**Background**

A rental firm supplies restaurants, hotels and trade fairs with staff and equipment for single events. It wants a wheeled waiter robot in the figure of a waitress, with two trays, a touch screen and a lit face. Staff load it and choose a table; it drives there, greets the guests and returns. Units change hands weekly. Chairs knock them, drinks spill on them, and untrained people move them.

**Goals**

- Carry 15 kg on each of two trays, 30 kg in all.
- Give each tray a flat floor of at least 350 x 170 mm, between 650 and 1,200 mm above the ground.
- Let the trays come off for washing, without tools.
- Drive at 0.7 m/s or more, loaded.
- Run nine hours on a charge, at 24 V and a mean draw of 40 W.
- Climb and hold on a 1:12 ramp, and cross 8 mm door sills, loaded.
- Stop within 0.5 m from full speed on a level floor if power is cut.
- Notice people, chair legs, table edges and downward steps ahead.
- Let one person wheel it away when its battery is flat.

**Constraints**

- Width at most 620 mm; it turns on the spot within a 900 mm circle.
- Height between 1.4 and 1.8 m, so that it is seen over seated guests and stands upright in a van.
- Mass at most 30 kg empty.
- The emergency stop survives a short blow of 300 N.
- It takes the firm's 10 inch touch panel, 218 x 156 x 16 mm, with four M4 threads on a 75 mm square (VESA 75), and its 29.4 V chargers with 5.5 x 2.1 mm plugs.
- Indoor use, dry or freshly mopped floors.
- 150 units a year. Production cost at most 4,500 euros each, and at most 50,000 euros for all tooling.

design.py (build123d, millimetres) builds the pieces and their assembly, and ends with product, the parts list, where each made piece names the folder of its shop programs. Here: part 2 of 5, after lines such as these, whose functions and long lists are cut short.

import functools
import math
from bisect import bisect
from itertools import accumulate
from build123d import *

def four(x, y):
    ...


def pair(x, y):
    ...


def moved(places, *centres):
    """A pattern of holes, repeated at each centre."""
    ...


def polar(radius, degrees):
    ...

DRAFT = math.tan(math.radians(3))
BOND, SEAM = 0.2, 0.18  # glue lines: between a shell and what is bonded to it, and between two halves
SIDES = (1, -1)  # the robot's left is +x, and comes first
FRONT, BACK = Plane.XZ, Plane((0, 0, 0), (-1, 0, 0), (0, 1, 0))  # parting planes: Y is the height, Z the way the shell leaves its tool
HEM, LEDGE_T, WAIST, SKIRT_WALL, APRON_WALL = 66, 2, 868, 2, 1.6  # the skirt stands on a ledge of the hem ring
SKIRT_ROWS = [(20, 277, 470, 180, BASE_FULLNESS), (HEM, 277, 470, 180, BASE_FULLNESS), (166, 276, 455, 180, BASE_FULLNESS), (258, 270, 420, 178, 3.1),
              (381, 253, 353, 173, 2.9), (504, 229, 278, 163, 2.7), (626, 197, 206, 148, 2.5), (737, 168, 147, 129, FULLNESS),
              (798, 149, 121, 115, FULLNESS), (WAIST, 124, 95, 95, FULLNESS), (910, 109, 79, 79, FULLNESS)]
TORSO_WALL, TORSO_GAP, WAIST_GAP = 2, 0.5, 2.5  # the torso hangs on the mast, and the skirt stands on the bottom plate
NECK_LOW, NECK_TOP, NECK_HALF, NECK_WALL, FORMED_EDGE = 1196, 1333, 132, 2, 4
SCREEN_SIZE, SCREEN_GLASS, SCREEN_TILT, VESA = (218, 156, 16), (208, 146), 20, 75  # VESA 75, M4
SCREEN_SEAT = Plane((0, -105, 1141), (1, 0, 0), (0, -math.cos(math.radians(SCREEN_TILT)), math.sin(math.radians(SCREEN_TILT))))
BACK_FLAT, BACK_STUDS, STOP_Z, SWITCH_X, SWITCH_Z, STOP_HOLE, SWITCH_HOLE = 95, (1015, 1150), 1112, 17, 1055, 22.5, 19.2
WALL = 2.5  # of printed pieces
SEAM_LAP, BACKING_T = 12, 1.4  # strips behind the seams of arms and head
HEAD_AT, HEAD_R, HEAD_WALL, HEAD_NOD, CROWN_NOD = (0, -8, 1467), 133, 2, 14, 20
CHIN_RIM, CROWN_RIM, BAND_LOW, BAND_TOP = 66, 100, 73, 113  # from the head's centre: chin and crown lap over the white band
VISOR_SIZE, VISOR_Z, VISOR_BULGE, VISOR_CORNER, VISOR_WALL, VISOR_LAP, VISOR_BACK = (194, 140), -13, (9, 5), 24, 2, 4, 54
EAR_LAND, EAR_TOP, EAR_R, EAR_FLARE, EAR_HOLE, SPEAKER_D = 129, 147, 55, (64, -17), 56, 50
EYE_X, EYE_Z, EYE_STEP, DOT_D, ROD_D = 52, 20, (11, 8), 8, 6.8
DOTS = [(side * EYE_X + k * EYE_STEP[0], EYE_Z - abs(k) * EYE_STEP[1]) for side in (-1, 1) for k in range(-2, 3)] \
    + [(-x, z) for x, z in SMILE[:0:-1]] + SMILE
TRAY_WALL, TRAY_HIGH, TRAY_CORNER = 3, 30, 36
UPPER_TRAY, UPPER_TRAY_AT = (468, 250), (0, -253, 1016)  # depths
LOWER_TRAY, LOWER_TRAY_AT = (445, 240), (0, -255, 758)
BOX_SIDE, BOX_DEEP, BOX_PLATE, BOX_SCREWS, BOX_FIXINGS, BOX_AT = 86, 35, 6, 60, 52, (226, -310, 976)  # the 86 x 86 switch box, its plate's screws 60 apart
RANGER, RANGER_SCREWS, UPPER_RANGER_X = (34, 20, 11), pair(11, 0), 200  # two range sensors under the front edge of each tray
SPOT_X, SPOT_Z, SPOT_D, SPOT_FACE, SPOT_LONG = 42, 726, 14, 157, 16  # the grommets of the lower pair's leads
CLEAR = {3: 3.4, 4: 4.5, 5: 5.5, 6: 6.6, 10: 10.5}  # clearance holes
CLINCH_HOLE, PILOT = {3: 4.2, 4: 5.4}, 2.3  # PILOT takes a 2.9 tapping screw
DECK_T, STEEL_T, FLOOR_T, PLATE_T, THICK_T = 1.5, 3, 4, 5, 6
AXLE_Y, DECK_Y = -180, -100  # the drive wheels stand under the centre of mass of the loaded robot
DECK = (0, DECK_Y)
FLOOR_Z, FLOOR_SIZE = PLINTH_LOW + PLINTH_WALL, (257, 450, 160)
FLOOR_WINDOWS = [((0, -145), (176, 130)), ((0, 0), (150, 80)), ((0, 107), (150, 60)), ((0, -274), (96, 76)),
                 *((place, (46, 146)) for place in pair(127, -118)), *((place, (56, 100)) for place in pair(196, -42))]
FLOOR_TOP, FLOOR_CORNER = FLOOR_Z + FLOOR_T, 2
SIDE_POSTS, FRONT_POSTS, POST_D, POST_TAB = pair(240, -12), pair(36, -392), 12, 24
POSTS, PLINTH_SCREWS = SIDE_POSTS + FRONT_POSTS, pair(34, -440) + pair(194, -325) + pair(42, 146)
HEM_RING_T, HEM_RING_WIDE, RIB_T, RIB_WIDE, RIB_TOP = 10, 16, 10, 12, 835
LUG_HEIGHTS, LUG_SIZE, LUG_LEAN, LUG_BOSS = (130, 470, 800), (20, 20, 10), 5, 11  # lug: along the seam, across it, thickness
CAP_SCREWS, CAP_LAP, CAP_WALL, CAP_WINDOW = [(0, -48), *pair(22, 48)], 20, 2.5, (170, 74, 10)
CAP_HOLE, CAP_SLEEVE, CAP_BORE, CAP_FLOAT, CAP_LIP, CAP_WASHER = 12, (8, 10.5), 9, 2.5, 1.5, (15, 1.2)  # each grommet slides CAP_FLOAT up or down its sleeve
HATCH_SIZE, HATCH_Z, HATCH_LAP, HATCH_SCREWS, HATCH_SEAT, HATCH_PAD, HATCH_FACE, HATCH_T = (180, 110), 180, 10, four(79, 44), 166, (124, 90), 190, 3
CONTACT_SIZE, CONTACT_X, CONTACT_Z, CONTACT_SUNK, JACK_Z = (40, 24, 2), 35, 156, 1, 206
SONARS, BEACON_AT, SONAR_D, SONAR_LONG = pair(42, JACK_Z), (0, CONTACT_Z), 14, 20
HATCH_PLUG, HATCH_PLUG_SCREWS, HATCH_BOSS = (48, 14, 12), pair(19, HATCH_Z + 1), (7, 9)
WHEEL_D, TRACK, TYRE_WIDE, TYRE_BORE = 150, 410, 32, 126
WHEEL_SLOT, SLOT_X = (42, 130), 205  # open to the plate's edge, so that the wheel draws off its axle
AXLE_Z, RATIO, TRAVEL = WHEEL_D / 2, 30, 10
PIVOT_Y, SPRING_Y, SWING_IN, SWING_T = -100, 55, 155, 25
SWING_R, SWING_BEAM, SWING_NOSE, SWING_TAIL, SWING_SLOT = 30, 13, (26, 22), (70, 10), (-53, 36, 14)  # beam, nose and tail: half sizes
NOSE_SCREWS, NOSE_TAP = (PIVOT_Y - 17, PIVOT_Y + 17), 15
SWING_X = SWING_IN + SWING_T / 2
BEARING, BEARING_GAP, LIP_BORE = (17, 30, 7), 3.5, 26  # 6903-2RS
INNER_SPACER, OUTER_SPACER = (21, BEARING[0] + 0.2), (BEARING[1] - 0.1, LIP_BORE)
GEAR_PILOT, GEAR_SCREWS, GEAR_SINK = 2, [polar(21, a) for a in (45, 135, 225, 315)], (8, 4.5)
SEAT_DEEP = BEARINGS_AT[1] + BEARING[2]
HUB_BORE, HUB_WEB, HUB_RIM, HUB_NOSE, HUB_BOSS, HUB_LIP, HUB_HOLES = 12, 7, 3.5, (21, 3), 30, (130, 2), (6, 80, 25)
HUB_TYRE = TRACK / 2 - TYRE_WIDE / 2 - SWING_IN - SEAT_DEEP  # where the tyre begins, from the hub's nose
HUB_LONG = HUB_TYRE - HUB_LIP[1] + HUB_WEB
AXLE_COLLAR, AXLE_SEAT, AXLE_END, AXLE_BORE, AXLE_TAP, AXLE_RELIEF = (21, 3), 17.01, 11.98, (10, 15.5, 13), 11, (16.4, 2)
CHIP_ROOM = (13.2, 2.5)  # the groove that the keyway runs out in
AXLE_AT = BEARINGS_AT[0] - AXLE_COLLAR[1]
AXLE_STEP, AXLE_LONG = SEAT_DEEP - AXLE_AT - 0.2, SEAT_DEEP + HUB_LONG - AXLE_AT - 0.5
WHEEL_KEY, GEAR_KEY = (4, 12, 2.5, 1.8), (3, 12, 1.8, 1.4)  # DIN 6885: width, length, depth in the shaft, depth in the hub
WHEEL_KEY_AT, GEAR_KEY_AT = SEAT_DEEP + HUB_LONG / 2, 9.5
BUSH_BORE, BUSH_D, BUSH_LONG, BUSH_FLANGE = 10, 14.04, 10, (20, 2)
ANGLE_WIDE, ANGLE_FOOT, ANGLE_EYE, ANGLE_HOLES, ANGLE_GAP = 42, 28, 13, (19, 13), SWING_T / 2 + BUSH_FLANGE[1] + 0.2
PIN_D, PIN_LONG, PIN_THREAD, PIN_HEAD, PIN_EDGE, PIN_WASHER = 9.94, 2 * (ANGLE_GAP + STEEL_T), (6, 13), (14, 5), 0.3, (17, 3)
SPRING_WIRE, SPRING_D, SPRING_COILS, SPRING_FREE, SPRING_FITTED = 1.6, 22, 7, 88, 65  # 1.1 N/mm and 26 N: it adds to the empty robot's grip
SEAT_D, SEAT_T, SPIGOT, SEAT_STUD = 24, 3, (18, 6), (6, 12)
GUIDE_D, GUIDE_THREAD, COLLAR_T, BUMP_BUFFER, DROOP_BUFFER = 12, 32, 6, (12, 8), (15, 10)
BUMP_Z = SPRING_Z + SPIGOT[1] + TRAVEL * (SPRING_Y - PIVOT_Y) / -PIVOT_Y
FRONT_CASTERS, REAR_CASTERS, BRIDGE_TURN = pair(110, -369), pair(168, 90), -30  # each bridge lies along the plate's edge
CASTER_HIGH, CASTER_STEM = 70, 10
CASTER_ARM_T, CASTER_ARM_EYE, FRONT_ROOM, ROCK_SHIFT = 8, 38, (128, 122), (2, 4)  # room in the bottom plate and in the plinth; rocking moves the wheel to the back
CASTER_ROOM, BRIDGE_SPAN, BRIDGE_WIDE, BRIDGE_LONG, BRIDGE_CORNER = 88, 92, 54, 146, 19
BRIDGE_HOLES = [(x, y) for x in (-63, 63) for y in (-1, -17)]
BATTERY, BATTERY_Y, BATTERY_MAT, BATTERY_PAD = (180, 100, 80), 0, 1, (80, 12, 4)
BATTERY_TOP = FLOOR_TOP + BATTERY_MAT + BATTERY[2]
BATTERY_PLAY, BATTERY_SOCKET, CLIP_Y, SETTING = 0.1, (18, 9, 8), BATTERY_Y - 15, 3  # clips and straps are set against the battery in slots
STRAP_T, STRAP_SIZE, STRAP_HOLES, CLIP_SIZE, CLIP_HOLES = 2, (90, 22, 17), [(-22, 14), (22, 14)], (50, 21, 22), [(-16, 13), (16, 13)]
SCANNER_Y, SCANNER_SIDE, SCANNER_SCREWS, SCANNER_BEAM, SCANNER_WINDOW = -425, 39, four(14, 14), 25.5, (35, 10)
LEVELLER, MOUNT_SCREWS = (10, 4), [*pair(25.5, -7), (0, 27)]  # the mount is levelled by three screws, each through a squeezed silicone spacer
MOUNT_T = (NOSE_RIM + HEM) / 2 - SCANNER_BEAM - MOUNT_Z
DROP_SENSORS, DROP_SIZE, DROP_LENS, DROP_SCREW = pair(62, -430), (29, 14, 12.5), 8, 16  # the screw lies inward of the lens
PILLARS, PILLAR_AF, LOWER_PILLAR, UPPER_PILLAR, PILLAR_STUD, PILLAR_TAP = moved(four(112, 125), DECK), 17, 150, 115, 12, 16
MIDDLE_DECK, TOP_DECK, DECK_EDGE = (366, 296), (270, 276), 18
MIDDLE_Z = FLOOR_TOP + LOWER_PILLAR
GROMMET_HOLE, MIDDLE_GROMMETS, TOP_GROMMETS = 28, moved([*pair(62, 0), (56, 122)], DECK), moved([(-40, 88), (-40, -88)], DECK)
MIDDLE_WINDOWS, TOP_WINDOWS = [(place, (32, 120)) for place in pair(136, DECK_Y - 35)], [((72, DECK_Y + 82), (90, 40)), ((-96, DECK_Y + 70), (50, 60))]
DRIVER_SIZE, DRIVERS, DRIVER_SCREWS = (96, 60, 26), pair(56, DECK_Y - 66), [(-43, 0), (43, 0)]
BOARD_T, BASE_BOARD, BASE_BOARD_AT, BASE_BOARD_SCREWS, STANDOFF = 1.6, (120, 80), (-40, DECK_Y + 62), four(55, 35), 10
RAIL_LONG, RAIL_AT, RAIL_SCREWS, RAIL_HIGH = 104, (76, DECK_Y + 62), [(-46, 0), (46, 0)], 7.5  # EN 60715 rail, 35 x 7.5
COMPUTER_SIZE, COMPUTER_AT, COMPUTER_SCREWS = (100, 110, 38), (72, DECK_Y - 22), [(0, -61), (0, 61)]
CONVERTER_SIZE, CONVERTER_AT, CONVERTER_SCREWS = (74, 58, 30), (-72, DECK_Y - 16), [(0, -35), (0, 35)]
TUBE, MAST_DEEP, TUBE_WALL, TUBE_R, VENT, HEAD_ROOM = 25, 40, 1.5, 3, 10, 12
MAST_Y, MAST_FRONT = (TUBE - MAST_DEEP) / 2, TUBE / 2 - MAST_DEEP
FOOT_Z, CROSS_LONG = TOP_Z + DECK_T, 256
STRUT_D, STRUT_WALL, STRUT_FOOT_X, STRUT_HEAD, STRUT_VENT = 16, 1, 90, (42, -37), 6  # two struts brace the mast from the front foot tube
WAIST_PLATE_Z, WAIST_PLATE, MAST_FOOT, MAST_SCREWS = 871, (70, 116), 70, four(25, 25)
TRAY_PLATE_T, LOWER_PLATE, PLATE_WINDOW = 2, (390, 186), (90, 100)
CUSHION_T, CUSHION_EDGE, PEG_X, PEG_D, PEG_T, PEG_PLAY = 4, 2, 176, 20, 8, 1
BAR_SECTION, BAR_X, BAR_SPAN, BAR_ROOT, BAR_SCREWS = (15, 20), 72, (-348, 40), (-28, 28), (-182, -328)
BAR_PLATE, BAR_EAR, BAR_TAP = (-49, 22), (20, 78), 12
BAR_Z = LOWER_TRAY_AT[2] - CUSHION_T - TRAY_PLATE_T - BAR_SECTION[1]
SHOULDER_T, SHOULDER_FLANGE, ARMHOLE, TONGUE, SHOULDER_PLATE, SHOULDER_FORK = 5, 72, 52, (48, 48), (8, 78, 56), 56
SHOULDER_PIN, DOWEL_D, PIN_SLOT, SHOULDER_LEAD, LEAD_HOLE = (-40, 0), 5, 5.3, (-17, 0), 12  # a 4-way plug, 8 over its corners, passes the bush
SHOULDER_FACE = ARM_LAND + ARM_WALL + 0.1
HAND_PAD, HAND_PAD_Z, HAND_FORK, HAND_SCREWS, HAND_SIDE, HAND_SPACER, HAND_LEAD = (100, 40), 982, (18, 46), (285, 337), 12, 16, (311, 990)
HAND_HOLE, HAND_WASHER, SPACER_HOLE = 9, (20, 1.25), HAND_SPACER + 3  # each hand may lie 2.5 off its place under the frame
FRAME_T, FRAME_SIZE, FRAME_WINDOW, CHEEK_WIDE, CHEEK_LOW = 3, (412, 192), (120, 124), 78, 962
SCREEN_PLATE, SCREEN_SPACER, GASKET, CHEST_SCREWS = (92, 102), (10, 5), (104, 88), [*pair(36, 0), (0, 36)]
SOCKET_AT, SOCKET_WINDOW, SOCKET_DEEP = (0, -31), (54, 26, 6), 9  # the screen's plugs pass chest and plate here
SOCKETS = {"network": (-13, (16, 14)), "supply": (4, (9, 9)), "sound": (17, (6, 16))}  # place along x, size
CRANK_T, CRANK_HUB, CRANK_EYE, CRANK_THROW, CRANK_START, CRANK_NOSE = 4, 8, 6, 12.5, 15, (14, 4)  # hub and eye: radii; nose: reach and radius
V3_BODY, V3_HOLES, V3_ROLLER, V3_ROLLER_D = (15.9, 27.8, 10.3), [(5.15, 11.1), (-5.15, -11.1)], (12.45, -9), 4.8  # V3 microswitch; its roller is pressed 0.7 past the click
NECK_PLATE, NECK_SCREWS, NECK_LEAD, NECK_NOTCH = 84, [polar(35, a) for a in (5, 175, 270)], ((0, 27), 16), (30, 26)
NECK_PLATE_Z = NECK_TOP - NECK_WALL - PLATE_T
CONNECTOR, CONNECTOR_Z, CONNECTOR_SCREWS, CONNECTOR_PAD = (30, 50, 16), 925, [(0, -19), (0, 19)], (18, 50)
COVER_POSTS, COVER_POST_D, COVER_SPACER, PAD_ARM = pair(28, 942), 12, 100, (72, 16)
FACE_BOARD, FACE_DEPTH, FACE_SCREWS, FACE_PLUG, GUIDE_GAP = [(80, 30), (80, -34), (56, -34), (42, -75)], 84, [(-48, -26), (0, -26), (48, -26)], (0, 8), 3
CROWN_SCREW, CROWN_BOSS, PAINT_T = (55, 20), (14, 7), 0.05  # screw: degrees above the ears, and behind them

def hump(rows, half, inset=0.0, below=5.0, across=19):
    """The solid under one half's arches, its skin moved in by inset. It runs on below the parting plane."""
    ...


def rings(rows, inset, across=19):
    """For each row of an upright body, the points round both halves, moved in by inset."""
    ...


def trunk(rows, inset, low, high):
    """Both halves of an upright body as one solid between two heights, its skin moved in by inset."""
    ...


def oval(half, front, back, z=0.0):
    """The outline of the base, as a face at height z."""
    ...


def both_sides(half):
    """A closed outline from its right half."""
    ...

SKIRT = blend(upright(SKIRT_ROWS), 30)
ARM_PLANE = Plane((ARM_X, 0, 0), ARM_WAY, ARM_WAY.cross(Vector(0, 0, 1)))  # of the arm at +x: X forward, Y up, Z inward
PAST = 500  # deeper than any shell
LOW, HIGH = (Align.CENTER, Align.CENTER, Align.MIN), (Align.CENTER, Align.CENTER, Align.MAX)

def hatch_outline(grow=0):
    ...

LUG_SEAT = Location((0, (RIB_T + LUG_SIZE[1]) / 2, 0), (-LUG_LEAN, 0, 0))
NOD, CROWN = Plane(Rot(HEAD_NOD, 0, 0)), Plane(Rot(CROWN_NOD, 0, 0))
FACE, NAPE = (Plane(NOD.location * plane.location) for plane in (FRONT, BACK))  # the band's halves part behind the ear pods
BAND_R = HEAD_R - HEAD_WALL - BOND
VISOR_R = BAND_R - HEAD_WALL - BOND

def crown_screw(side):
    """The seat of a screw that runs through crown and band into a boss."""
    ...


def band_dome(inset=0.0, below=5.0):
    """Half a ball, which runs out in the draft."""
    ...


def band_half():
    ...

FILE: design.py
def make_head_strip():
    """Bonded behind the band's seam at one side, and round the ear's hole."""
    with BuildPart() as seam:
        add(band_dome(HEAD_WALL + BOND))
        add(band_dome(HEAD_WALL + BOND + BACKING_T, 8), mode=Mode.SUBTRACT)
        split(bisect_by=Plane.XY)
        mirror(about=Plane.XY)
        with BuildSketch(Plane.YZ):
            with Locations(((BAND_TOP - BAND_LOW) / 2, 0)):
                RectangleRounded(BAND_LOW + BAND_TOP - 6, 2 * SEAM_LAP, 3)
            Circle(EAR_HOLE / 2 + SEAM_LAP)
            Circle(EAR_HOLE / 2, mode=Mode.SUBTRACT)
        extrude(amount=HEAD_R, mode=Mode.INTERSECT)
    return seam.part


def crown_holes(frame):
    return [Plane(frame.location.inverse() * crown_screw(side).location) for side in SIDES]


def make_head_back():
    with BuildPart() as shell:
        add(band_half())
        with Locations(*crown_holes(NAPE)):
            Hole(CLEAR[3] / 2, 8)
    return shell.part


def make_crown():
    """The head's lid, through which the neck's screws and the plugs are reached."""
    with BuildPart() as crown:
        Sphere(HEAD_R)
        Sphere(HEAD_R - HEAD_WALL, mode=Mode.SUBTRACT)
        split(bisect_by=Plane.XY.offset(CROWN_RIM))
        with Locations(*crown_holes(CROWN)):
            Hole(CLEAR[3] / 2, 8)
    return crown.part


def make_crown_boss():
    """Bonded inside the band."""
    with BuildPart() as boss:
        Cylinder(CROWN_BOSS[0] / 2, CROWN_BOSS[1], align=HIGH)
        with Locations((0, 0, -VISOR_R)):
            Sphere(VISOR_R, rotation=(0, 90, 0), mode=Mode.INTERSECT)
        Hole(2)  # M3 heat-set insert
    return boss.part


SPEAKER_SEAT = EAR_TOP - EAR_LAND - WALL - 2


def make_ear_pod():
    """Its flared foot is bonded on the band, across the seam."""
    high, (flare, foot) = EAR_TOP - EAR_LAND, EAR_FLARE
    with BuildPart() as pod:
        add(turned([(0, foot), (flare, foot), (flare, foot + 3), (EAR_R, 0), (EAR_R - 5, high), (0, high)]))
        fillet(pod.edges().filter_by(GeomType.CIRCLE).sort_by(Axis.Z)[-1], 5)
        fillet(pod.edges().filter_by(GeomType.CIRCLE).filter_by_position(Axis.Z, -1, 1), 20)
        add(turned([(0, foot), (flare - 6, foot), (EAR_R - WALL, -1), (EAR_R - 8, high - WALL), (0, high - WALL)]), mode=Mode.SUBTRACT)
        with Locations((0, 0, -EAR_LAND)):
            Sphere(BAND_R + BOND, rotation=(0, 0, 90), mode=Mode.SUBTRACT)
        with Locations((0, 0, high - 1)):
            Cylinder(SPEAKER_D / 2 + 2, high - SPEAKER_SEAT + 2, align=HIGH)
        Cylinder(SPEAKER_D / 2 + 0.2, SPEAKER_SEAT, align=LOW, mode=Mode.SUBTRACT)
        Cylinder(SPEAKER_D / 2 - 3, high - WALL, align=LOW, mode=Mode.SUBTRACT)
        with Locations((0, 0, high)):
            for count in (6, 12, 18):
                with PolarLocations(count, count):
                    Hole(1, 4)  # grille
    return pod.part


def make_visor():
    """Bonded behind the face's opening, which hides its edges."""
    with BuildPart() as visor:
        Sphere(VISOR_R, rotation=(0, 90, 0))
        Sphere(VISOR_R - VISOR_WALL, rotation=(0, 90, 0), mode=Mode.SUBTRACT)
        with Locations((0, VISOR_Z, VISOR_BACK)):
            Box(*(side + 2 * VISOR_LAP for side in VISOR_SIZE), HEAD_R, align=LOW, mode=Mode.INTERSECT)
        with Locations(*DOTS):
            Hole(DOT_D / 2)
    return visor.part


def face_outline():
    with BuildSketch() as outline:
        Polygon(*both_sides(FACE_BOARD)[::-1], align=None)
        fillet(outline.vertices(), 4)
    return outline.sketch


def make_light_guide():
    """Seventeen rods on a plate reach through the visor. Its three posts are bonded to the visor, and take the screws of the board."""
    back = Plane.XY.offset(FACE_DEPTH + BOARD_T + GUIDE_GAP)
    with BuildPart() as guide:
        extrude(back * face_outline(), 2, dir=(0, 0, 1))
        with Locations(back.offset(-GUIDE_GAP)):
            with Locations(*FACE_SCREWS):
                Cylinder(3.2, GUIDE_GAP, align=LOW)
                with Locations((0, 0, GUIDE_GAP)):
                    Cylinder(6, 50, align=LOW)
        Sphere(VISOR_R - VISOR_WALL - 0.1, rotation=(0, 90, 0), mode=Mode.INTERSECT)
        with Locations(back):
            with Locations(*DOTS):
                Cylinder(ROD_D / 2, 50, align=LOW)
        Sphere(VISOR_R + 0.2, rotation=(0, 90, 0), mode=Mode.INTERSECT)
        with Locations(back.offset(-GUIDE_GAP)):
            with Locations(*FACE_SCREWS):
                Cylinder(PILOT / 2, 10, align=LOW, mode=Mode.SUBTRACT)
    return guide.part


# ================================================================ trays and side boxes
TRAY_FLOOR = 24  # from the outer edge to where the flat floor begins


def tray_section(past=0.0):
    """A tray's sheet from the floor over the rolled rim, measured from the outer edge."""
    low, top = TRAY_WALL / 2, TRAY_HIGH - TRAY_WALL / 2
    with BuildSketch() as section:
        add(strip([(-TRAY_FLOOR, low), (-14, low), (-9.5, top), (-3, top), (3 + past, top - 4 - past * 2 / 3)], TRAY_WALL))
        with Locations((past, 0)):
            Rectangle(2 * TRAY_FLOOR + past, 4 * TRAY_HIGH, align=(Align.MAX, Align.CENTER), mode=Mode.INTERSECT)
    return section.sketch


def tray_plan(size, inset=0.0):
    with BuildSketch() as plan:
        RectangleRounded(size[0] - 2 * inset, size[1] - 2 * inset, TRAY_CORNER - inset)
    return plan.sketch


def tray_rim(size, section):
    """A section, drawn from the outer edge, swept round a tray."""
    with BuildPart() as rim:
        sweep(Plane((size[0] / 2, 0, 0), (1, 0, 0), (0, -1, 0)) * section, tray_plan(size).wire())
    return rim.part


def tray(size):
    """Its floor is whole. It lies on a cushion, keeps its place by two pegs, and lifts off to be washed."""
    with BuildPart() as piece:
        add(tray_rim(size, tray_section()))
        extrude(tray_plan(size, TRAY_FLOOR), TRAY_WALL)
    return piece.part


HAND_HOLES = [(side * p.X, p.Y) for side in (1, -1) for p in (ARM_PLANE.from_local_coords((reach, 0, -HAND_SIDE)) for reach in HAND_SCREWS)]
PLATE_HOLES = [place for y in BAR_SCREWS for place in pair(BAR_X, y)]
UPPER_PEGS, LOWER_PEGS = pair(PEG_X, UPPER_TRAY_AT[1]), pair(PEG_X, LOWER_TRAY_AT[1])
UPPER_RANGERS = pair(UPPER_RANGER_X, UPPER_TRAY_AT[1] - (FRAME_SIZE[1] - RANGER[1]) / 2)
LOWER_RANGERS = pair(SPOT_X, LOWER_TRAY_AT[1] - (LOWER_PLATE[1] - RANGER[1]) / 2)


def make_upper_tray():
    return tray(UPPER_TRAY)


def make_lower_tray():
    return tray(LOWER_TRAY)


def make_tray_peg():
    return plate(disc(PEG_D), PEG_T)


def cushion(y, size, openings, pegs, rangers, heads):
    """Closed-cell foam under a tray's floor; the screw heads lie in its holes and notches."""
    with BuildSketch() as outline:
        with Locations((0, y)):
            RectangleRounded(*(side - 2 * CUSHION_EDGE for side in size), 10)
        add(openings, mode=Mode.SUBTRACT)
        with Locations(*rangers):
            RectangleRounded(RANGER[0], RANGER[1], 4, mode=Mode.SUBTRACT)
    return plate(outline.sketch, CUSHION_T, [(PEG_D + 2 * PEG_PLAY, pegs), heads])


def frame_windows():
    return windows([(place, FRAME_WINDOW) for place in pair(FRAME_WINDOW[0] / 2 + 15, UPPER_TRAY_AT[1])])


def plate_window():
    return windows([(LOWER_TRAY_AT[:2], PLATE_WINDOW)])


def make_upper_cushion():
    return cushion(UPPER_TRAY_AT[1], FRAME_SIZE, frame_windows(), UPPER_PEGS, UPPER_RANGERS, (HAND_WASHER[0] + 1, HAND_HOLES))


def make_lower_cushion():
    return cushion(LOWER_TRAY_AT[1], LOWER_PLATE, plate_window(), LOWER_PEGS, LOWER_RANGERS, (10, PLATE_HOLES))


def make_range_sensor():
    """It hangs from z = 0 and looks toward -y."""
    with BuildPart() as sensor:
        extrude(oblong(*RANGER[:2], 2), -RANGER[2])
        with BuildSketch(Plane.XZ.offset(RANGER[1] / 2)):
            with Locations((0, -RANGER[2] / 2)):
                SlotOverall(10, 5)
        extrude(amount=-0.6, mode=Mode.SUBTRACT)
    return drilled(sensor.part, (3, -8, 0, RANGER_SCREWS))


def make_drop_sensor():
    """Its lens looks down through the bottom plate, and locates it."""
    with BuildPart() as sensor:
        extrude(Pos(-DROP_SCREW / 2, 0) * oblong(*DROP_SIZE[:2], 3), DROP_SIZE[2])
        Cylinder(DROP_LENS / 2, FLOOR_T, align=HIGH)
        with Locations((-DROP_SCREW, 0)):
            Hole(CLEAR[4] / 2)
    return sensor.part


BOX_LEAD, BOX_PILLARS = HAND_LEAD[1] - BOX_AT[2], [(0, way * BOX_SCREWS / 2) for way in SIDES]


def make_side_box():
    """A stock surface box: screwed to the cheek through its floor, with two tapped pillars for the switch."""
    with BuildPart() as box:
        extrude(oblong(BOX_SIDE, BOX_SIDE, 7), BOX_DEEP)
        fillet(box.edges().group_by(Axis.Z)[0], 3)
        extrude(Pos(0, 0, WALL) * oblong(BOX_SIDE - 2 * WALL, BOX_SIDE - 2 * WALL, 7 - WALL), BOX_DEEP, mode=Mode.SUBTRACT)
        with Locations(*BOX_PILLARS):
            Cylinder(4.5, BOX_DEEP, align=LOW)
    return drilled(box.part, (4, BOX_DEEP - 12, BOX_DEEP, BOX_PILLARS), (CLEAR[4], 0, WALL, pair(BOX_FIXINGS / 2, 0)), (LEAD_HOLE + 1, 0, WALL, [(0, BOX_LEAD)]))


def make_touch_switch():
    with BuildPart() as switch:
        with BuildSketch():
            RectangleRounded(BOX_SIDE, BOX_SIDE, 7)
        extrude(amount=BOX_PLATE)
        fillet(switch.edges().group_by(Axis.Z)[-1], 2)
        Box(50, 44, 18, align=HIGH)
        with Locations(*[(x, y, BOX_PLATE) for x, y in BOX_PILLARS]):
            CounterBoreHole(CLEAR[4] / 2, 4.2, BOX_PLATE / 2)
    return switch.part


def make_screen_case():
    with BuildPart() as case:
        with BuildSketch():
            RectangleRounded(*SCREEN_SIZE[:2], 3)
        extrude(amount=SCREEN_SIZE[2])
        chamfer(case.edges().group_by(Axis.Z)[-1], 1)
        with Locations((0, 0, SCREEN_SIZE[2])):
            Box(*SCREEN_GLASS, 4, align=HIGH, mode=Mode.SUBTRACT)
        with Locations(*four(VESA / 2, VESA / 2)):
            Cylinder(2, 9, align=LOW, mode=Mode.SUBTRACT)
        for x, size in SOCKETS.values():
            with Locations((SOCKET_AT[0] + x, SOCKET_AT[1])):
                Box(*size, SOCKET_DEEP, align=LOW, mode=Mode.SUBTRACT)
    return case.part


def make_screen_glass():
    with BuildPart() as glass:
        with Locations((0, 0, SCREEN_SIZE[2] - 4)):
            Box(*(side - 2.4 for side in SCREEN_GLASS), 3.5, align=LOW)
    return glass.part


# ================================================================ skirt frame and rear hatch
def skirt_section(z, inset):
    """The skirt's outline at a height, moved in by inset."""
    with BuildSketch() as whole:
        for half, plane in enumerate((FRONT, BACK)):
            cut = hump(SKIRT, half, inset).split(Plane.XY).split(Plane.XZ.offset(-z), Keep.BOTTOM).faces().sort_by(Axis.Y)[0]
            add(Pos(0, 0, -z) * plane.location * cut)
    return whole.sketch


def hem_seat():
    return skirt_section(HEM + HEM_RING_T, SKIRT_WALL + BOND)


def hem_blank():
    with BuildSketch() as outline:
        add(skirt_section(HEM + LEDGE_T, 0))
        add(oval(*(half - SKIRT_WALL - HEM_RING_WIDE for half in SKIRT_ROWS[1][1:4])), mode=Mode.SUBTRACT)
        for x, y in SIDE_POSTS:
            SlotCenterPoint((x + math.copysign(8, x), y), (x, y), POST_TAB)
        for x, y in FRONT_POSTS:
            SlotCenterPoint((x, y - 31), (x, y), POST_TAB)
    return plate(outline.sketch, HEM_RING_T, [(CLEAR[5], POSTS)])


def make_hem_ring():
    """Its flat underside, on four metal posts, is the upper edge of the scanner's gap; both halves of the skirt stand on its ledge."""
    with BuildPart() as rebate:
        extrude(Pos(0, 0, LEDGE_T) * oblong(2 * PAST, 2 * PAST, 1), HEM_RING_T)
        extrude(hem_seat(), 2 * HEM_RING_T, dir=(0, 0, 1), mode=Mode.SUBTRACT)
    with BuildPart() as ring:
        add(hem_blank())
        add(rebate.part, mode=Mode.SUBTRACT)
    return ring.part


def make_skirt_rib():
    """The skirt's front is bonded to its outer edge; the back lies on the rest of that edge."""
    inset, low = SKIRT_WALL + DRAFT * RIB_T / 2 + BOND / 2, HEM + HEM_RING_T
    outer, inner = ([(ring[0].X, ring[0].Z) for ring in rings(SKIRT, d)] for d in (inset, inset + RIB_WIDE))
    with BuildPart() as rib:
        with BuildSketch():
            with BuildLine():
                Spline(*outer)
                Line(outer[-1], inner[-1])
                Spline(*inner[::-1])
                Line(inner[0], outer[0])
            make_face()
            with Locations((0, (low + RIB_TOP) / 2)):
                Rectangle(600, RIB_TOP - low, mode=Mode.INTERSECT)
        extrude(amount=RIB_T, dir=(0, 0, 1))
    return rib.part


def make_skirt_lug():
    """Bonded to a rib; its boss holds the insert for a screw of the skirt's back."""
    long, wide, thick = LUG_SIZE
    with BuildPart() as lug:
        with Locations((0, (RIB_T + wide) / 2, -2)):
            Box(long, wide, thick, align=HIGH)
        fillet(lug.edges().filter_by(Axis.Z).group_by(Axis.Y)[-1], 5)
        with Locations(LUG_SEAT):
            Cylinder(LUG_BOSS / 2, 4, align=HIGH)
            Hole(2.5, 8)  # M4 heat-set insert
    return lug.part


def waist_cone(inset, low):
    """The skirt's slope, run on up to a flat top over the waist plate, moved in by inset."""
    with BuildPart() as cone:
        add(trunk(SKIRT, SKIRT_WALL + 1.4 * BOND + inset, low, CAP_TOP - inset))
        fillet(cone.faces().sort_by(Axis.Z)[-1].edges(), FORMED_EDGE - inset)
    return cone.part


def make_waist_cap():
    """Bonded into the top of the skirt's front and steadied on the mast by three grommets; the skirt's back and the torso's halves close round it."""
    with BuildPart() as cap:
        add(waist_cone(0, WAIST - CAP_LAP))
        add(waist_cone(CAP_WALL, WAIST - CAP_LAP - 2), mode=Mode.SUBTRACT)
        extrude(Pos(0, 0, CAP_TOP) * oblong(*CAP_WINDOW), -CAP_WALL - 1, mode=Mode.SUBTRACT)
        with Locations(*[(x, y, CAP_TOP) for x, y in CAP_SCREWS]):
            Hole(CAP_HOLE / 2, 6)
    return cap.part


CAP_TOP = WAIST_PLATE_Z + THICK_T + CAP_FLOAT + CAP_LIP + CAP_WALL
HATCH_HOLES, HATCH_PLUG_AT = [(x, HATCH_Z + z) for x, z in HATCH_SCREWS], HATCH_FACE - HATCH_T - HATCH_BOSS[1]


def make_hatch_frame():
    """Bonded behind the skirt's rear opening; its corners hold the inserts for the hatch."""
    with BuildPart() as frame:
        extrude(Pos(0, 0, HATCH_SEAT - 8) * hatch_outline(HATCH_LAP), 50)
        add(hump(SKIRT, 1, SKIRT_WALL + BOND + WALL, 8), mode=Mode.SUBTRACT)
        extrude(Pos(0, 0, HATCH_SEAT - 8) * hatch_outline(WALL), 50)
        add(hump(SKIRT, 1, SKIRT_WALL + BOND), mode=Mode.INTERSECT)
        extrude(hatch_outline(), 320, mode=Mode.SUBTRACT)
        with BuildSketch(Plane.XY.offset(HATCH_SEAT - 8)):
            with Locations(*[(x + math.copysign(6, x), HATCH_Z + z + math.copysign(6, z)) for x, z in HATCH_SCREWS]):
                RectangleRounded(26, 26, 7)
            add(hatch_outline(1), mode=Mode.INTERSECT)
        extrude(amount=8)
        with Locations(*[(x, z, HATCH_SEAT) for x, z in HATCH_HOLES]):
            Hole(2.5)  # M4 heat-set inserts
    return frame.part


def make_hatch():
    """It carries the dock's contacts and beacon receiver, the charging socket and the rear sensors, all wired to one plug on its inside."""
    with BuildPart() as hatch:
        add(hump(SKIRT, 1, -BOND - WALL))
        add(hump(SKIRT, 1, -BOND, 8), mode=Mode.SUBTRACT)
        extrude(Pos(0, 0, HATCH_SEAT) * hatch_outline(HATCH_LAP), PAST, mode=Mode.INTERSECT)
        with BuildSketch(Plane.XY.offset(HATCH_FACE)):
            with Locations((0, HATCH_Z)):
                RectangleRounded(*HATCH_PAD, 8)
        extrude(amount=-18)
        with BuildSketch(Plane.XY.offset(HATCH_FACE - HATCH_T)):
            with Locations((0, HATCH_Z)):
                RectangleRounded(HATCH_PAD[0] - 5, HATCH_PAD[1] - 5, 5.5)
        extrude(amount=-30, mode=Mode.SUBTRACT)
        with Locations(*[(x, z, HATCH_SEAT) for x, z in HATCH_HOLES]):
            Cylinder(6.5, HATCH_FACE - HATCH_SEAT - 6, align=LOW)
            with Locations((0, 0, 4)):
                Cylinder(4.2, 40, align=LOW, mode=Mode.SUBTRACT)
            Hole(CLEAR[4] / 2)
        with BuildSketch(Plane.XY.offset(HATCH_FACE)):
            with Locations((-CONTACT_X, CONTACT_Z), (CONTACT_X, CONTACT_Z)):
                RectangleRounded(CONTACT_SIZE[0] + 0.6, CONTACT_SIZE[1] + 0.6, 3.3)
        extrude(amount=-CONTACT_SUNK, mode=Mode.SUBTRACT)
        with Locations((-CONTACT_X, CONTACT_Z, HATCH_FACE), (CONTACT_X, CONTACT_Z, HATCH_FACE)):
            Hole(CLEAR[4] / 2)
        with Locations((0, JACK_Z, HATCH_FACE)):
            Hole(4.15)  # 5.5 x 2.1 charging socket, M8
        with Locations(*SONARS, BEACON_AT):
            Hole(SONAR_D / 2 + BOND)
        with Locations(*[(x, z, HATCH_PLUG_AT) for x, z in HATCH_PLUG_SCREWS]):
            Cylinder(HATCH_BOSS[0] / 2, HATCH_BOSS[1], align=LOW)
            Cylinder(PILOT / 2, HATCH_BOSS[1] - 0.5, align=LOW, mode=Mode.SUBTRACT)
    return hatch.part


def plate(outline, thick, holes=()):
    """A flat piece on z = 0; holes is a list of (diameter, places)."""
    with BuildPart() as flat:
        extrude(outline, thick, dir=(0, 0, 1))
        for d, places in holes:
            with Locations(*places):
                Hole(d / 2)
    return flat.part


def oblong(width, height, corner):
    with BuildSketch() as outline:
        RectangleRounded(width, height, corner)
    return outline.sketch


def disc(d):
    with BuildSketch() as outline:
        Circle(d / 2)
    return outline.sketch


def windows(spots):
    with BuildSketch() as openings:
        for at, size in spots:
            with Locations(at):
                RectangleRounded(*size, 12)
    return openings.sketch


def placed(places, *frames):
    """A pattern of holes, as it lies in each frame."""
    return [tuple((frame * Pos(x, y)).position)[:2] for frame in frames for x, y in places]


def make_dock_contact():
    return plate(oblong(*CONTACT_SIZE[:2], 3), CONTACT_SIZE[2], [(4, [(0, 0)])])


# ================================================================ chassis
def strip(points, thick):
    """The section of bent sheet along a mid-line, with an inner radius of one thickness."""
    points = [Vector(p) for p in points]
    lefts = [Vector(0, 0, 1).cross((b - a).normalized()) for a, b in zip(points, points[1:])]
    mitres = [lefts[0], *((a + b) / (1 + a.dot(b)) for a, b in zip(lefts, lefts[1:])), lefts[-1]]
    with BuildSketch() as section:
        Polygon(*[p - m * thick / 2 for p, m in zip(points, mitres)], *[p + m * thick / 2 for p, m in zip(points, mitres)][::-1], align=None)
        for p, m, a, b in zip(points[1:], mitres[1:], lefts, lefts[1:]):
            inward = m * math.copysign(thick / 2, a.cross(b).Z)
            fillet(section.vertices().sort_by_distance(p + inward)[0], thick)
            fillet(section.vertices().sort_by_distance(p - inward)[0], 2 * thick)
    return section.sketch


def hat(span, high, long, thick):
    """A hat section: span and high are inside, and its feet stand on 0."""
    half = [(long / 2, thick / 2), ((span + thick) / 2, thick / 2), ((span + thick) / 2, high + thick / 2)]
    return Plane.XZ * strip(both_sides(half), thick)


def pan(wide, thick, edge):
    """A section with both edges folded down; its underside lies on 0."""
    return strip(both_sides([((wide - thick) / 2, thick - edge), ((wide - thick) / 2, thick / 2)]), thick)


ANGLE_PLACES = [(side * (SWING_X + way * ANGLE_GAP), side * way) for side in (1, -1) for way in (1, -1)]  # x of the inner face, way of the foot
ANGLE_SCREWS = [(x + way * ANGLE_HOLES[0], AXLE_Y + PIVOT_Y + k * ANGLE_HOLES[1]) for x, way in ANGLE_PLACES for k in (-1, 1)]
BRIDGES = [Location((x, y, FLOOR_TOP), math.copysign(1, x) * BRIDGE_TURN) for x, y in REAR_CASTERS]
CLIPS = [Location((side * (BATTERY[0] / 2 + BATTERY_PLAY), CLIP_Y, FLOOR_TOP), -90 * side) for side in (1, -1)]
STRAPS = [Location((0, BATTERY_Y + way * (BATTERY[1] / 2 + BATTERY_PLAY), FLOOR_TOP), 180 * (way < 0)) for way in (-1, 1)]

BRIDGE_SCREWS, CLIP_SCREWS, STRAP_SCREWS = placed(BRIDGE_HOLES, *BRIDGES), placed(CLIP_HOLES, *CLIPS), placed(STRAP_HOLES, *STRAPS)
SCANNER_FEET, BUFFERS, SPRINGS = moved(MOUNT_SCREWS, (0, SCANNER_Y)), pair(SWING_X, AXLE_Y), pair(SWING_X, AXLE_Y + SPRING_Y)
DROP_SCREWS = pair(DROP_SENSORS[0][0] - DROP_SCREW, DROP_SENSORS[0][1])
FLOOR_TAPS = PLINTH_SCREWS + STRAP_SCREWS + CLIP_SCREWS + SCANNER_FEET + DROP_SCREWS + BRIDGE_SCREWS + ANGLE_SCREWS + BUFFERS + SPRINGS  # M4


def make_bottom_plate():
    with BuildSketch() as outline:
        add(oval(*FLOOR_SIZE))
        with Locations(*REAR_CASTERS):
            Circle(CASTER_ROOM / 2, mode=Mode.SUBTRACT)
        with Locations(*moved(FRONT_CASTERS, (0, ROCK_SHIFT[0]))):
            Circle(FRONT_ROOM[0] / 2, mode=Mode.SUBTRACT)
        with Locations(*pair(SLOT_X + WHEEL_SLOT[0] / 2, AXLE_Y)):
            RectangleRounded(2 * WHEEL_SLOT[0], WHEEL_SLOT[1], 6, mode=Mode.SUBTRACT)
        fillet(outline.edges().filter_by(GeomType.BSPLINE).vertices(), FLOOR_CORNER)  # where wheel slots and caster holes run out in the rim
        add(windows(FLOOR_WINDOWS), mode=Mode.SUBTRACT)
    return plate(outline.sketch, FLOOR_T, [(CLEAR[6], PILLARS), (CLEAR[5], POSTS), (DROP_LENS + 0.4, DROP_SENSORS), (4, FLOOR_TAPS)])


def make_caster_bridge():
    """Its outer corners are cut off to follow the bottom plate. The caster's stem passes its middle."""
    with BuildPart() as bridge:
        extrude(hat(BRIDGE_SPAN, CASTER_HIGH - FLOOR_TOP, BRIDGE_LONG, STEEL_T), BRIDGE_WIDE / 2, both=True)
        chamfer(bridge.edges().filter_by(Axis.Z).filter_by(lambda edge: abs(edge.center().X) > BRIDGE_LONG / 2 - 1).group_by(Axis.Y)[-1], BRIDGE_CORNER)
        extrude(oblong(BRIDGE_LONG, BRIDGE_WIDE, 4), CASTER_HIGH, mode=Mode.INTERSECT)
        with Locations(*BRIDGE_HOLES):
            Hole(CLEAR[4] / 2)
        Hole(CLEAR[CASTER_STEM] / 2)
    return bridge.part


def make_pivot_angle():
    eye = AXLE_Z - FLOOR_TOP
    with BuildPart() as angle:
        extrude(Plane.XZ * strip([(ANGLE_FOOT, STEEL_T / 2), (STEEL_T / 2, STEEL_T / 2), (STEEL_T / 2, eye + ANGLE_EYE)], STEEL_T), ANGLE_WIDE / 2, both=True)
        fillet(angle.edges().filter_by(Axis.X).group_by(Axis.Z)[-1], ANGLE_EYE)
        fillet(angle.edges().filter_by(Axis.Z).group_by(Axis.X)[-1], 4)
        with Locations(*[(ANGLE_HOLES[0], k * ANGLE_HOLES[1]) for k in (-1, 1)]):
            Hole(CLEAR[4] / 2)
        with Locations(Plane((0, 0, eye), z_dir=(1, 0, 0))):
            Hole(BUSH_BORE / 2)
    return angle.part


def setting_slots(places):
    with BuildSketch() as slots:
        with Locations(*places):
            SlotCenterToCenter(SETTING, CLEAR[4], 90)
    return slots.sketch


def make_battery_strap():
    """The battery slides under the front one; the rear one is screwed down behind it."""
    (long, foot, reach), top = STRAP_SIZE, BATTERY_TOP + BATTERY_PAD[2] - FLOOR_TOP + STRAP_T / 2
    with BuildPart() as strap:
        extrude(Plane.YZ * strip([(foot, STRAP_T / 2), (STRAP_T / 2, STRAP_T / 2), (STRAP_T / 2, top), (-reach, top)], STRAP_T), long / 2, both=True)
        for end in (0, -1):
            fillet(strap.edges().filter_by(Axis.Z).group_by(Axis.Y)[end], 3)
        extrude(setting_slots(STRAP_HOLES), STRAP_T, mode=Mode.SUBTRACT)
    return strap.part


def make_battery_clip():
    long, foot, high = CLIP_SIZE
    with BuildPart() as clip:
        extrude(Plane.YZ * strip([(foot, DECK_T / 2), (DECK_T / 2, DECK_T / 2), (DECK_T / 2, high)], DECK_T), long / 2, both=True)
        fillet(clip.edges().filter_by(Axis.Y).group_by(Axis.Z)[-1], 3)
        extrude(setting_slots(CLIP_HOLES), DECK_T, mode=Mode.SUBTRACT)
    return clip.part


MIDDLE_NUTS = moved(DRIVER_SCREWS, *DRIVERS) + moved(RAIL_SCREWS, RAIL_AT)
TOP_NUTS = moved(COMPUTER_SCREWS, COMPUTER_AT) + moved(CONVERTER_SCREWS, CONVERTER_AT)
STANDOFFS = moved(BASE_BOARD_SCREWS, BASE_BOARD_AT)


def make_middle_deck():
    with BuildPart() as deck:
        extrude(Pos(DECK) * Plane.XZ.location * pan(MIDDLE_DECK[0], DECK_T, DECK_EDGE), MIDDLE_DECK[1] / 2 - 3 * DECK_T, both=True)
        extrude(Pos(DECK) * Plane.YZ.location * pan(MIDDLE_DECK[1], DECK_T, DECK_EDGE), MIDDLE_DECK[0] / 2 - 3 * DECK_T, both=True)
        extrude(windows(MIDDLE_WINDOWS), DECK_T, mode=Mode.SUBTRACT)
        for d, places in [(CLEAR[6], PILLARS + SPRINGS), (GROMMET_HOLE, MIDDLE_GROMMETS), (CLINCH_HOLE[4], MIDDLE_NUTS), (CLINCH_HOLE[3], STANDOFFS)]:
            with Locations(*places):
                Hole(d / 2)
    return deck.part


def make_top_deck():
    with BuildPart() as deck:
        extrude(Pos(DECK) * Plane.XZ.location * pan(TOP_DECK[0], DECK_T, DECK_EDGE), TOP_DECK[1] / 2, both=True)
        extrude(windows(TOP_WINDOWS), DECK_T, mode=Mode.SUBTRACT)
        for d, places in [(CLEAR[6], PILLARS), (GROMMET_HOLE, TOP_GROMMETS), (CLINCH_HOLE[4], TOP_NUTS)]:
            with Locations(*places):
                Hole(d / 2)
    return deck.part


PITCH = {3: 0.5, 4: 0.7, 5: 0.8, 6: 1, 10: 1.5, 12: 1.75}


def turned(points):
    """A piece turned about z from its half section, as (radius, z)."""
    with BuildPart() as piece:
        with BuildSketch(Plane.XZ):
            Polygon(*points, align=None)
        revolve(axis=Axis.Z)
    return piece.part


def tapped(d, deep, z, way):
    """The room of a blind tapped hole that enters at z and runs that way; the drill goes three pitches further."""
    core, end = (d - PITCH[d]) / 2, deep + 3 * PITCH[d]
    return turned([(r, z + way * h) for r, h in [(0, 0), (d / 2, 0), (d / 2, deep), (core, deep), (core, end), (0, end + 0.6 * core)]])


def sleeve(outer, bore, long, edge=0.3):
    r, b = outer / 2, bore / 2
    return turned([(b, 0), (r - edge, 0), (r, edge), (r, long - edge), (r - edge, long), (b, long)])


def hexagon(across, low, high):
    with BuildPart() as bar:
        with BuildSketch(Plane.XY.offset(low)):
            RegularPolygon(across / 2, 6, major_radius=False)
        extrude(amount=high - low)
    return bar.part


def make_lower_pillar():
    with BuildPart() as pillar:
        add(hexagon(PILLAR_AF, 0, LOWER_PILLAR))
        add([tapped(6, PILLAR_TAP, 0, 1), tapped(6, PILLAR_TAP, LOWER_PILLAR, -1)], mode=Mode.SUBTRACT)
    return pillar.part


def stud_line(d, long, z):
    """A threaded end that stands on a shoulder at z, with its chamfer and relief; from the tip."""
    r, relief, wide = d / 2, d / 2 - 0.75 * PITCH[d], 2
    return [(0, z + long), (relief, z + long), (r, z + long - r + relief), (r, z + wide), (relief, z + wide), (relief, z)]


def make_upper_pillar():
    with BuildPart() as pillar:
        add(hexagon(PILLAR_AF, 0, UPPER_PILLAR))
        add(turned([*stud_line(6, PILLAR_STUD, UPPER_PILLAR), (0, UPPER_PILLAR)]))
        add(tapped(6, PILLAR_TAP, 0, 1), mode=Mode.SUBTRACT)
    return pillar.part


POST_LONG, POST_TAP = HEM - FLOOR_TOP, 13


def rod(d, long, *holes):
    with BuildPart() as piece:
        Cylinder(d / 2, long, align=LOW)
        chamfer(piece.edges().filter_by(GeomType.CIRCLE), 0.5)
        add(list(holes), mode=Mode.SUBTRACT)
    return piece.part


def make_skirt_post():
    return rod(POST_D, POST_LONG, tapped(5, POST_TAP, 0, 1), tapped(5, POST_TAP, POST_LONG, -1))


def make_scanner_mount():
    """It lifts the scanner's beam into the middle of the gap under the hem."""
    with BuildPart() as mount:
        with BuildSketch():
            RectangleRounded(SCANNER_SIDE, SCANNER_SIDE, 4)
            for x, y in MOUNT_SCREWS:
                SlotCenterPoint((x / 2, y / 2), (x, y), LEVELLER[0])
        extrude(amount=MOUNT_T)
        for d, places in [(CLEAR[4], MOUNT_SCREWS), (CLEAR[3], SCANNER_SCREWS)]:
            with Locations(*places):
                Hole(d / 2)
    return mount.part


ARM_BOLTS = [(SWING_X, AXLE_Y + y) for y in NOSE_SCREWS]


def make_caster_arm():
    """Screwed on the swing arm's nose, it carries a front caster; turned over, it serves the other side."""
    with BuildSketch() as outline:
        with Locations(*ARM_BOLTS):
            Circle(SWING_T / 2)
        with Locations(FRONT_CASTERS[0]):
            Circle(CASTER_ARM_EYE / 2)
        make_hull()
    return plate(outline.sketch, CASTER_ARM_T, [(CLEAR[6], ARM_BOLTS), (CLEAR[CASTER_STEM], FRONT_CASTERS[:1])])


# ================================================================ wheel drive: z runs outward along the axle, x to the back
def swing_outline():
    (reach, high), (nose, seat) = SWING_TAIL, SWING_NOSE
    top = [(PIVOT_Y - nose, seat), (PIVOT_Y + nose, seat), (PIVOT_Y + nose + 2 * (seat - SWING_BEAM), SWING_BEAM), (0, SWING_BEAM)]
    with BuildSketch() as outline:
        Circle(SWING_R)
        Polygon(*((x, -y) for x, y in top), *top[::-1], align=None)
        Rectangle(reach, 2 * high, align=(Align.MIN, Align.CENTER))
        fillet([v for v in outline.vertices() if abs(math.hypot(v.X, v.Y) - SWING_R) < 0.01 and abs(v.Y) > 1 or abs(v.X - top[2][0]) < 0.01], 10)
        for end in (0, -1):
            fillet(outline.vertices().group_by(Axis.X)[end], 2)
    return outline.sketch


def make_swing_arm():
    """The same piece serves both sides: it is symmetric about the line from pivot to axle."""
    with BuildPart() as arm:
        extrude(swing_outline(), SWING_T, dir=(0, 0, 1))
        with BuildSketch():
            with Locations((SWING_SLOT[0], 0)):
                SlotOverall(*SWING_SLOT[1:])
        extrude(amount=SWING_T, mode=Mode.SUBTRACT)
        Cylinder(BEARING[1] / 2, SEAT_DEEP, align=LOW, mode=Mode.SUBTRACT)
        Cone(BEARING[1] / 2 + 0.4, BEARING[1] / 2, 0.4, align=LOW, mode=Mode.SUBTRACT)
        Hole(LIP_BORE / 2)
        with Locations((PIVOT_Y, 0)):
            Hole(round(BUSH_D) / 2)
        with Locations(*[(x, y, SWING_T) for x, y in GEAR_SCREWS]):
            CounterBoreHole(CLEAR[4] / 2, GEAR_SINK[0] / 2, GEAR_SINK[1])
        with Locations(Plane((SPRING_Y, 0, SWING_T / 2), z_dir=(0, 1, 0))):
            Hole(SEAT_STUD[0] / 2)  # M6
        with Locations(*[Plane((x, way * SWING_NOSE[1], SWING_T / 2), z_dir=(0, way, 0)) for x in NOSE_SCREWS for way in SIDES]):
            Hole((6 - PITCH[6]) / 2)
            Hole(3, NOSE_TAP)  # M6, for the caster arm
    return arm.part


def key_room(key, shaft_d, z, wider=0.0):
    """A round-ended parallel key as it lies in its shaft, on the +x side."""
    wide, long, deep, _ = key
    with BuildPart() as room:
        with BuildSketch(Plane((shaft_d / 2 - deep, 0, z), (0, 0, 1), (1, 0, 0))):
            SlotOverall(long + wider, wide)
        extrude(amount=wide)
    return room.part


def axle_line(stock=0.0):
    """From the outer end to the collar; stock is what the bearing seat keeps for grinding."""
    collar, seat, end = AXLE_COLLAR[0] / 2, AXLE_SEAT / 2 + stock, AXLE_END / 2
    return [(end - 0.5, AXLE_LONG), (end, AXLE_LONG - 0.5), (end, AXLE_STEP), (seat - 0.5 - stock, AXLE_STEP), (seat, AXLE_STEP - 0.5 - stock), (seat, AXLE_COLLAR[1]),
            (collar, AXLE_COLLAR[1]), (collar, 0)]


def make_axle():
    bore, deep, keyway = AXLE_BORE
    with BuildPart() as axle:
        add(turned([(0, 0), (0, AXLE_LONG), *axle_line()]))
        add(ring(AXLE_COLLAR[0], AXLE_RELIEF[0], AXLE_COLLAR[1], AXLE_COLLAR[1] + AXLE_RELIEF[1]), mode=Mode.SUBTRACT)
        add(turned([(0, 0), (bore / 2 + 0.4, 0), (bore / 2, 0.4), (bore / 2, deep), (bore / 2 - 0.1, deep), (bore / 2 - 0.1, deep + 0.6), (0, deep + 3.5)]), mode=Mode.SUBTRACT)
        add(ring(CHIP_ROOM[0], bore - 1, keyway, keyway + CHIP_ROOM[1]), mode=Mode.SUBTRACT)
        Box(bore / 2 + GEAR_KEY[3], GEAR_KEY[0], keyway, align=(Align.MIN, Align.CENTER, Align.MIN), mode=Mode.SUBTRACT)
        add([key_room(WHEEL_KEY, HUB_BORE, WHEEL_KEY_AT - AXLE_AT), tapped(4, AXLE_TAP, AXLE_LONG, -1)], mode=Mode.SUBTRACT)
    return axle.part


def make_inner_spacer():
    return sleeve(*INNER_SPACER, BEARING_GAP)


def make_outer_spacer():
    return sleeve(*OUTER_SPACER, BEARING_GAP)


HUB_HIGH, HUB_RECESS = HUB_TYRE + TYRE_WIDE, TYRE_BORE - 2 * HUB_RIM


def make_wheel_hub():
    nose, boss, lip, rim, web = HUB_NOSE[0] / 2, HUB_BOSS / 2, HUB_LIP[0] / 2, TYRE_BORE / 2, HUB_TYRE - HUB_LIP[1]
    with BuildPart() as hub:
        add(turned([(HUB_BORE / 2, 0), (nose, 0), (nose, HUB_NOSE[1]), (boss, HUB_NOSE[1] + boss - nose), (boss, web), (lip, web), (lip, HUB_TYRE), (rim, HUB_TYRE),
                    (rim, HUB_HIGH - 1), (rim - 1, HUB_HIGH), (HUB_RECESS / 2, HUB_HIGH), (HUB_RECESS / 2, HUB_LONG), (HUB_BORE / 2, HUB_LONG)]))
        Box(HUB_BORE / 2 + WHEEL_KEY[3], WHEEL_KEY[0], HUB_LONG, align=(Align.MIN, Align.CENTER, Align.MIN), mode=Mode.SUBTRACT)
        with PolarLocations(HUB_HOLES[1] / 2, HUB_HOLES[0]):
            Hole(HUB_HOLES[2] / 2)
    return hub.part


def make_end_washer():
    return plate(disc(20), STEEL_T, [(CLEAR[4], [(0, 0)])])


def bush_line():
    r, flange, low = BUSH_D / 2, BUSH_FLANGE[0] / 2, -BUSH_FLANGE[1]
    return [(r - 0.4, BUSH_LONG), (r, BUSH_LONG - 1), (r, 0), (flange, 0), (flange, low)]


def make_pivot_bush():
    return turned([(BUSH_BORE / 2, -BUSH_FLANGE[1]), (BUSH_BORE / 2, BUSH_LONG), *bush_line()])


def make_pivot_pin():
    """As long as the angles are apart outside: the nut tightens a thick washer on its shoulder, and the arm keeps its float."""
    with BuildPart() as pin:
        add(turned([*stud_line(*PIN_THREAD, PIN_LONG), (PIN_D / 2 - PIN_EDGE, PIN_LONG), (PIN_D / 2, PIN_LONG - PIN_EDGE), (PIN_D / 2, 0), (0, 0)]))
        add(hexagon(PIN_HEAD[0], -PIN_HEAD[1], 0))
    return pin.part


def make_spring():
    return sleeve(SPRING_D, SPRING_D - 2 * SPRING_WIRE, SPRING_FITTED, 0.1)


def make_spring_seat():
    """Its stud is screwed into the swing arm; the spigot centres the spring."""
    spigot, end = SPIGOT[0] / 2, -SEAT_T - SPIGOT[1]
    with BuildPart() as seat:
        add(hexagon(SEAT_D, -SEAT_T, 0))
        add(turned([*stud_line(*SEAT_STUD, 0), (spigot, 0), (spigot, end + 1), (spigot - 1, end), (0, end)]))
    return seat.part


GUIDE_Z, GUIDE_TAPS = BUMP_Z + BUMP_BUFFER[1], (10, 13)
GUIDE_LONG = MIDDLE_Z - GUIDE_Z


def make_spring_guide():
    """Its upper end is threaded M12 for the collar that sets the preload."""
    return rod(GUIDE_D, GUIDE_LONG, tapped(4, GUIDE_TAPS[0], 0, 1), tapped(6, GUIDE_TAPS[1], GUIDE_LONG, -1))


def make_spring_collar():
    with BuildPart() as collar:
        add(hexagon(SEAT_D, 0, COLLAR_T))
        add(turned([(0, COLLAR_T), (SPIGOT[0] / 2, COLLAR_T), (SPIGOT[0] / 2, COLLAR_T + SPIGOT[1] - 1), (SPIGOT[0] / 2 - 1, COLLAR_T + SPIGOT[1]), (0, COLLAR_T + SPIGOT[1])]))
        Hole(GUIDE_D / 2)  # M12
    return collar.part


# ================================================================ skeleton
SPINE_LONG, LOWER_MAST = PILLARS[0][1] - PILLARS[-1][1] - TUBE, WAIST_PLATE_Z - FOOT_Z - TUBE
UPPER_MAST_Z = WAIST_PLATE_Z + THICK_T + PLATE_T
UPPER_MAST, SHOULDER_BAR = NECK_PLATE_Z - UPPER_MAST_Z, SHOULDER_FACE - SHOULDER_FORK - TUBE / 2
SCREEN_BACK, SCREEN_CASE = SCREEN_SEAT.offset(-TORSO_WALL - STEEL_T), SCREEN_SEAT.offset(SCREEN_SPACER[1] - TORSO_WALL)
SCREEN_STUB, STUD_LONG = MAST_FRONT - SCREEN_BACK.origin.Y, BACK_FLAT - TORSO_WALL - STEEL_T - TUBE / 2


def box_tube(long, deep=TUBE):
    with BuildPart() as tube:
        with BuildSketch():
            RectangleRounded(TUBE, deep, TUBE_R)
            RectangleRounded(TUBE - 2 * TUBE_WALL, deep - 2 * TUBE_WALL, TUBE_R - TUBE_WALL, mode=Mode.SUBTRACT)
        extrude(amount=long)
    return tube.part


SPINE_VENT = PILLARS[0][1] - TUBE / 2  # under the mast, from the spine's rear end
CROSS_HOLES = [CROSS_LONG / 2 + side * PILLARS[0][0] for side in (-1, 1)]


def make_foot_tube():
    with BuildPart() as tube:
        add(box_tube(CROSS_LONG))
        with Locations(*[Plane((0, 0, z), z_dir=(0, 1, 0)) for z in CROSS_HOLES]):
            Hole(CLEAR[6] / 2)
            Cylinder(HEAD_ROOM / 2, TUBE, align=LOW, mode=Mode.SUBTRACT)  # the screw's head passes the upper wall
    return tube.part


def make_foot_spine():
    with BuildPart() as tube:
        add(box_tube(SPINE_LONG))
        with Locations(Plane((0, 0, SPINE_VENT), z_dir=(0, 1, 0))):
            Hole(VENT / 2)
    return tube.part


def make_lower_mast():
    return box_tube(LOWER_MAST, MAST_DEEP)


def make_upper_mast():
    return box_tube(UPPER_MAST, MAST_DEEP)


PAD_POSTS = [(x, z - CONNECTOR_Z) for x, z in COVER_POSTS]


def make_connector_pad():
    """It carries the waist connector, and its arms take the chest cover's spacers."""
    with BuildSketch() as outline:
        Rectangle(*CONNECTOR_PAD)
        with Locations((0, PAD_POSTS[0][1])):
            Rectangle(*PAD_ARM)
        fillet(outline.vertices(), 3)
    return plate(outline.sketch, THICK_T, [(3, CONNECTOR_SCREWS), (CLEAR[4], PAD_POSTS)])


def make_shoulder_bar():
    return box_tube(SHOULDER_BAR)


def make_screen_stub():
    with BuildPart() as tube:
        add(box_tube(SCREEN_STUB + TUBE))
        split(bisect_by=Plane((0, 0, SCREEN_STUB), z_dir=(0, *polar(1, 90 - SCREEN_TILT))), keep=Keep.BOTTOM)
    return tube.part


STRUT_FOOT = Vector(STRUT_FOOT_X, PILLARS[-1][1], FOOT_Z + TUBE)
STRUT_RUN = Vector(*STRUT_HEAD, BAR_Z - PLATE_T) - STRUT_FOOT
STRUT_LEAN = STRUT_RUN.get_angle(Vector(0, 0, 1))


def make_mast_strut():
    """Both ends are sawn level: it stands on the front foot tube, and under the bar plate."""
    with BuildPart() as strut:
        with BuildSketch(Plane.XY.offset(-STRUT_D)):
            Circle(STRUT_D / 2)
            Circle(STRUT_D / 2 - STRUT_WALL, mode=Mode.SUBTRACT)
        extrude(amount=STRUT_RUN.length + 2 * STRUT_D)
        for z, keep in ((0, Keep.TOP), (STRUT_RUN.length, Keep.BOTTOM)):
            split(bisect_by=Plane((0, 0, z), z_dir=(0, *polar(1, 90 - STRUT_LEAN))), keep=keep)
    return strut.part


BAR_HOLES = [(side * BAR_X, y) for side in (1, -1) for y in BAR_ROOT]


def make_bar_plate():
    """Welded round the mast and on the struts, which it vents; the lower tray's bars lie on it."""
    with BuildSketch() as outline:
        with Locations((0, sum(BAR_PLATE) / 2)):
            Rectangle(2 * BAR_X, BAR_PLATE[1] - BAR_PLATE[0])
        with Locations(*pair(BAR_X, sum(BAR_ROOT) / 2)):
            Rectangle(*BAR_EAR)
        fillet(outline.vertices(), 4)
        with Locations((0, MAST_Y)):
            RectangleRounded(TUBE + 0.4, MAST_DEEP + 0.4, TUBE_R, mode=Mode.SUBTRACT)
    return plate(outline.sketch, PLATE_T, [(6, BAR_HOLES), (STRUT_VENT, pair(*STRUT_HEAD))])


def make_waist_plate():
    return plate(oblong(*WAIST_PLATE, 6), THICK_T, [(6, MAST_SCREWS), (5, CAP_SCREWS), (VENT, [(0, 0)])])


def make_mast_foot():
    return plate(oblong(MAST_FOOT, MAST_FOOT, 6), PLATE_T, [(CLEAR[6], MAST_SCREWS), (VENT, [(0, 0)])])


def make_neck_plate():
    """Its four notches let a straight driver down to the screws of the mast's foot."""
    with BuildSketch() as outline:
        Circle(NECK_PLATE / 2)
        with Locations(*four(NECK_NOTCH[0], NECK_NOTCH[0])):
            Circle(NECK_NOTCH[1] / 2, mode=Mode.SUBTRACT)
    return plate(outline.sketch, PLATE_T, [(5, NECK_SCREWS), (NECK_LEAD[1], [NECK_LEAD[0]]), (VENT, [(0, 0)])])


def make_screen_plate():
    with BuildSketch() as outline:
        with Locations((0, (SCREEN_PLATE[0] - SCREEN_PLATE[1]) / 2)):
            RectangleRounded(*SCREEN_PLATE, 8)
        with Locations(SOCKET_AT):
            RectangleRounded(*SOCKET_WINDOW, mode=Mode.SUBTRACT)
    return plate(outline.sketch, STEEL_T, [(CLEAR[4], four(VESA / 2, VESA / 2)), (4, CHEST_SCREWS), (VENT, [(0, 0)])])


SWITCH_PLATE_Z, SWITCH_PLATE_Y = sum(BACK_STUDS) / 2, BACK_FLAT - TORSO_WALL - STEEL_T
KNOB_AT, CRANK_PIN_AT = (-SWITCH_X, SWITCH_Z - SWITCH_PLATE_Z), polar(CRANK_THROW, CRANK_START)
V3_AT, V3_DEPTH = (-sum(CRANK_NOSE) - V3_ROLLER_D / 2 - V3_ROLLER[0], -V3_ROLLER[1]), STANDOFF - STEEL_T + V3_BODY[2] / 2
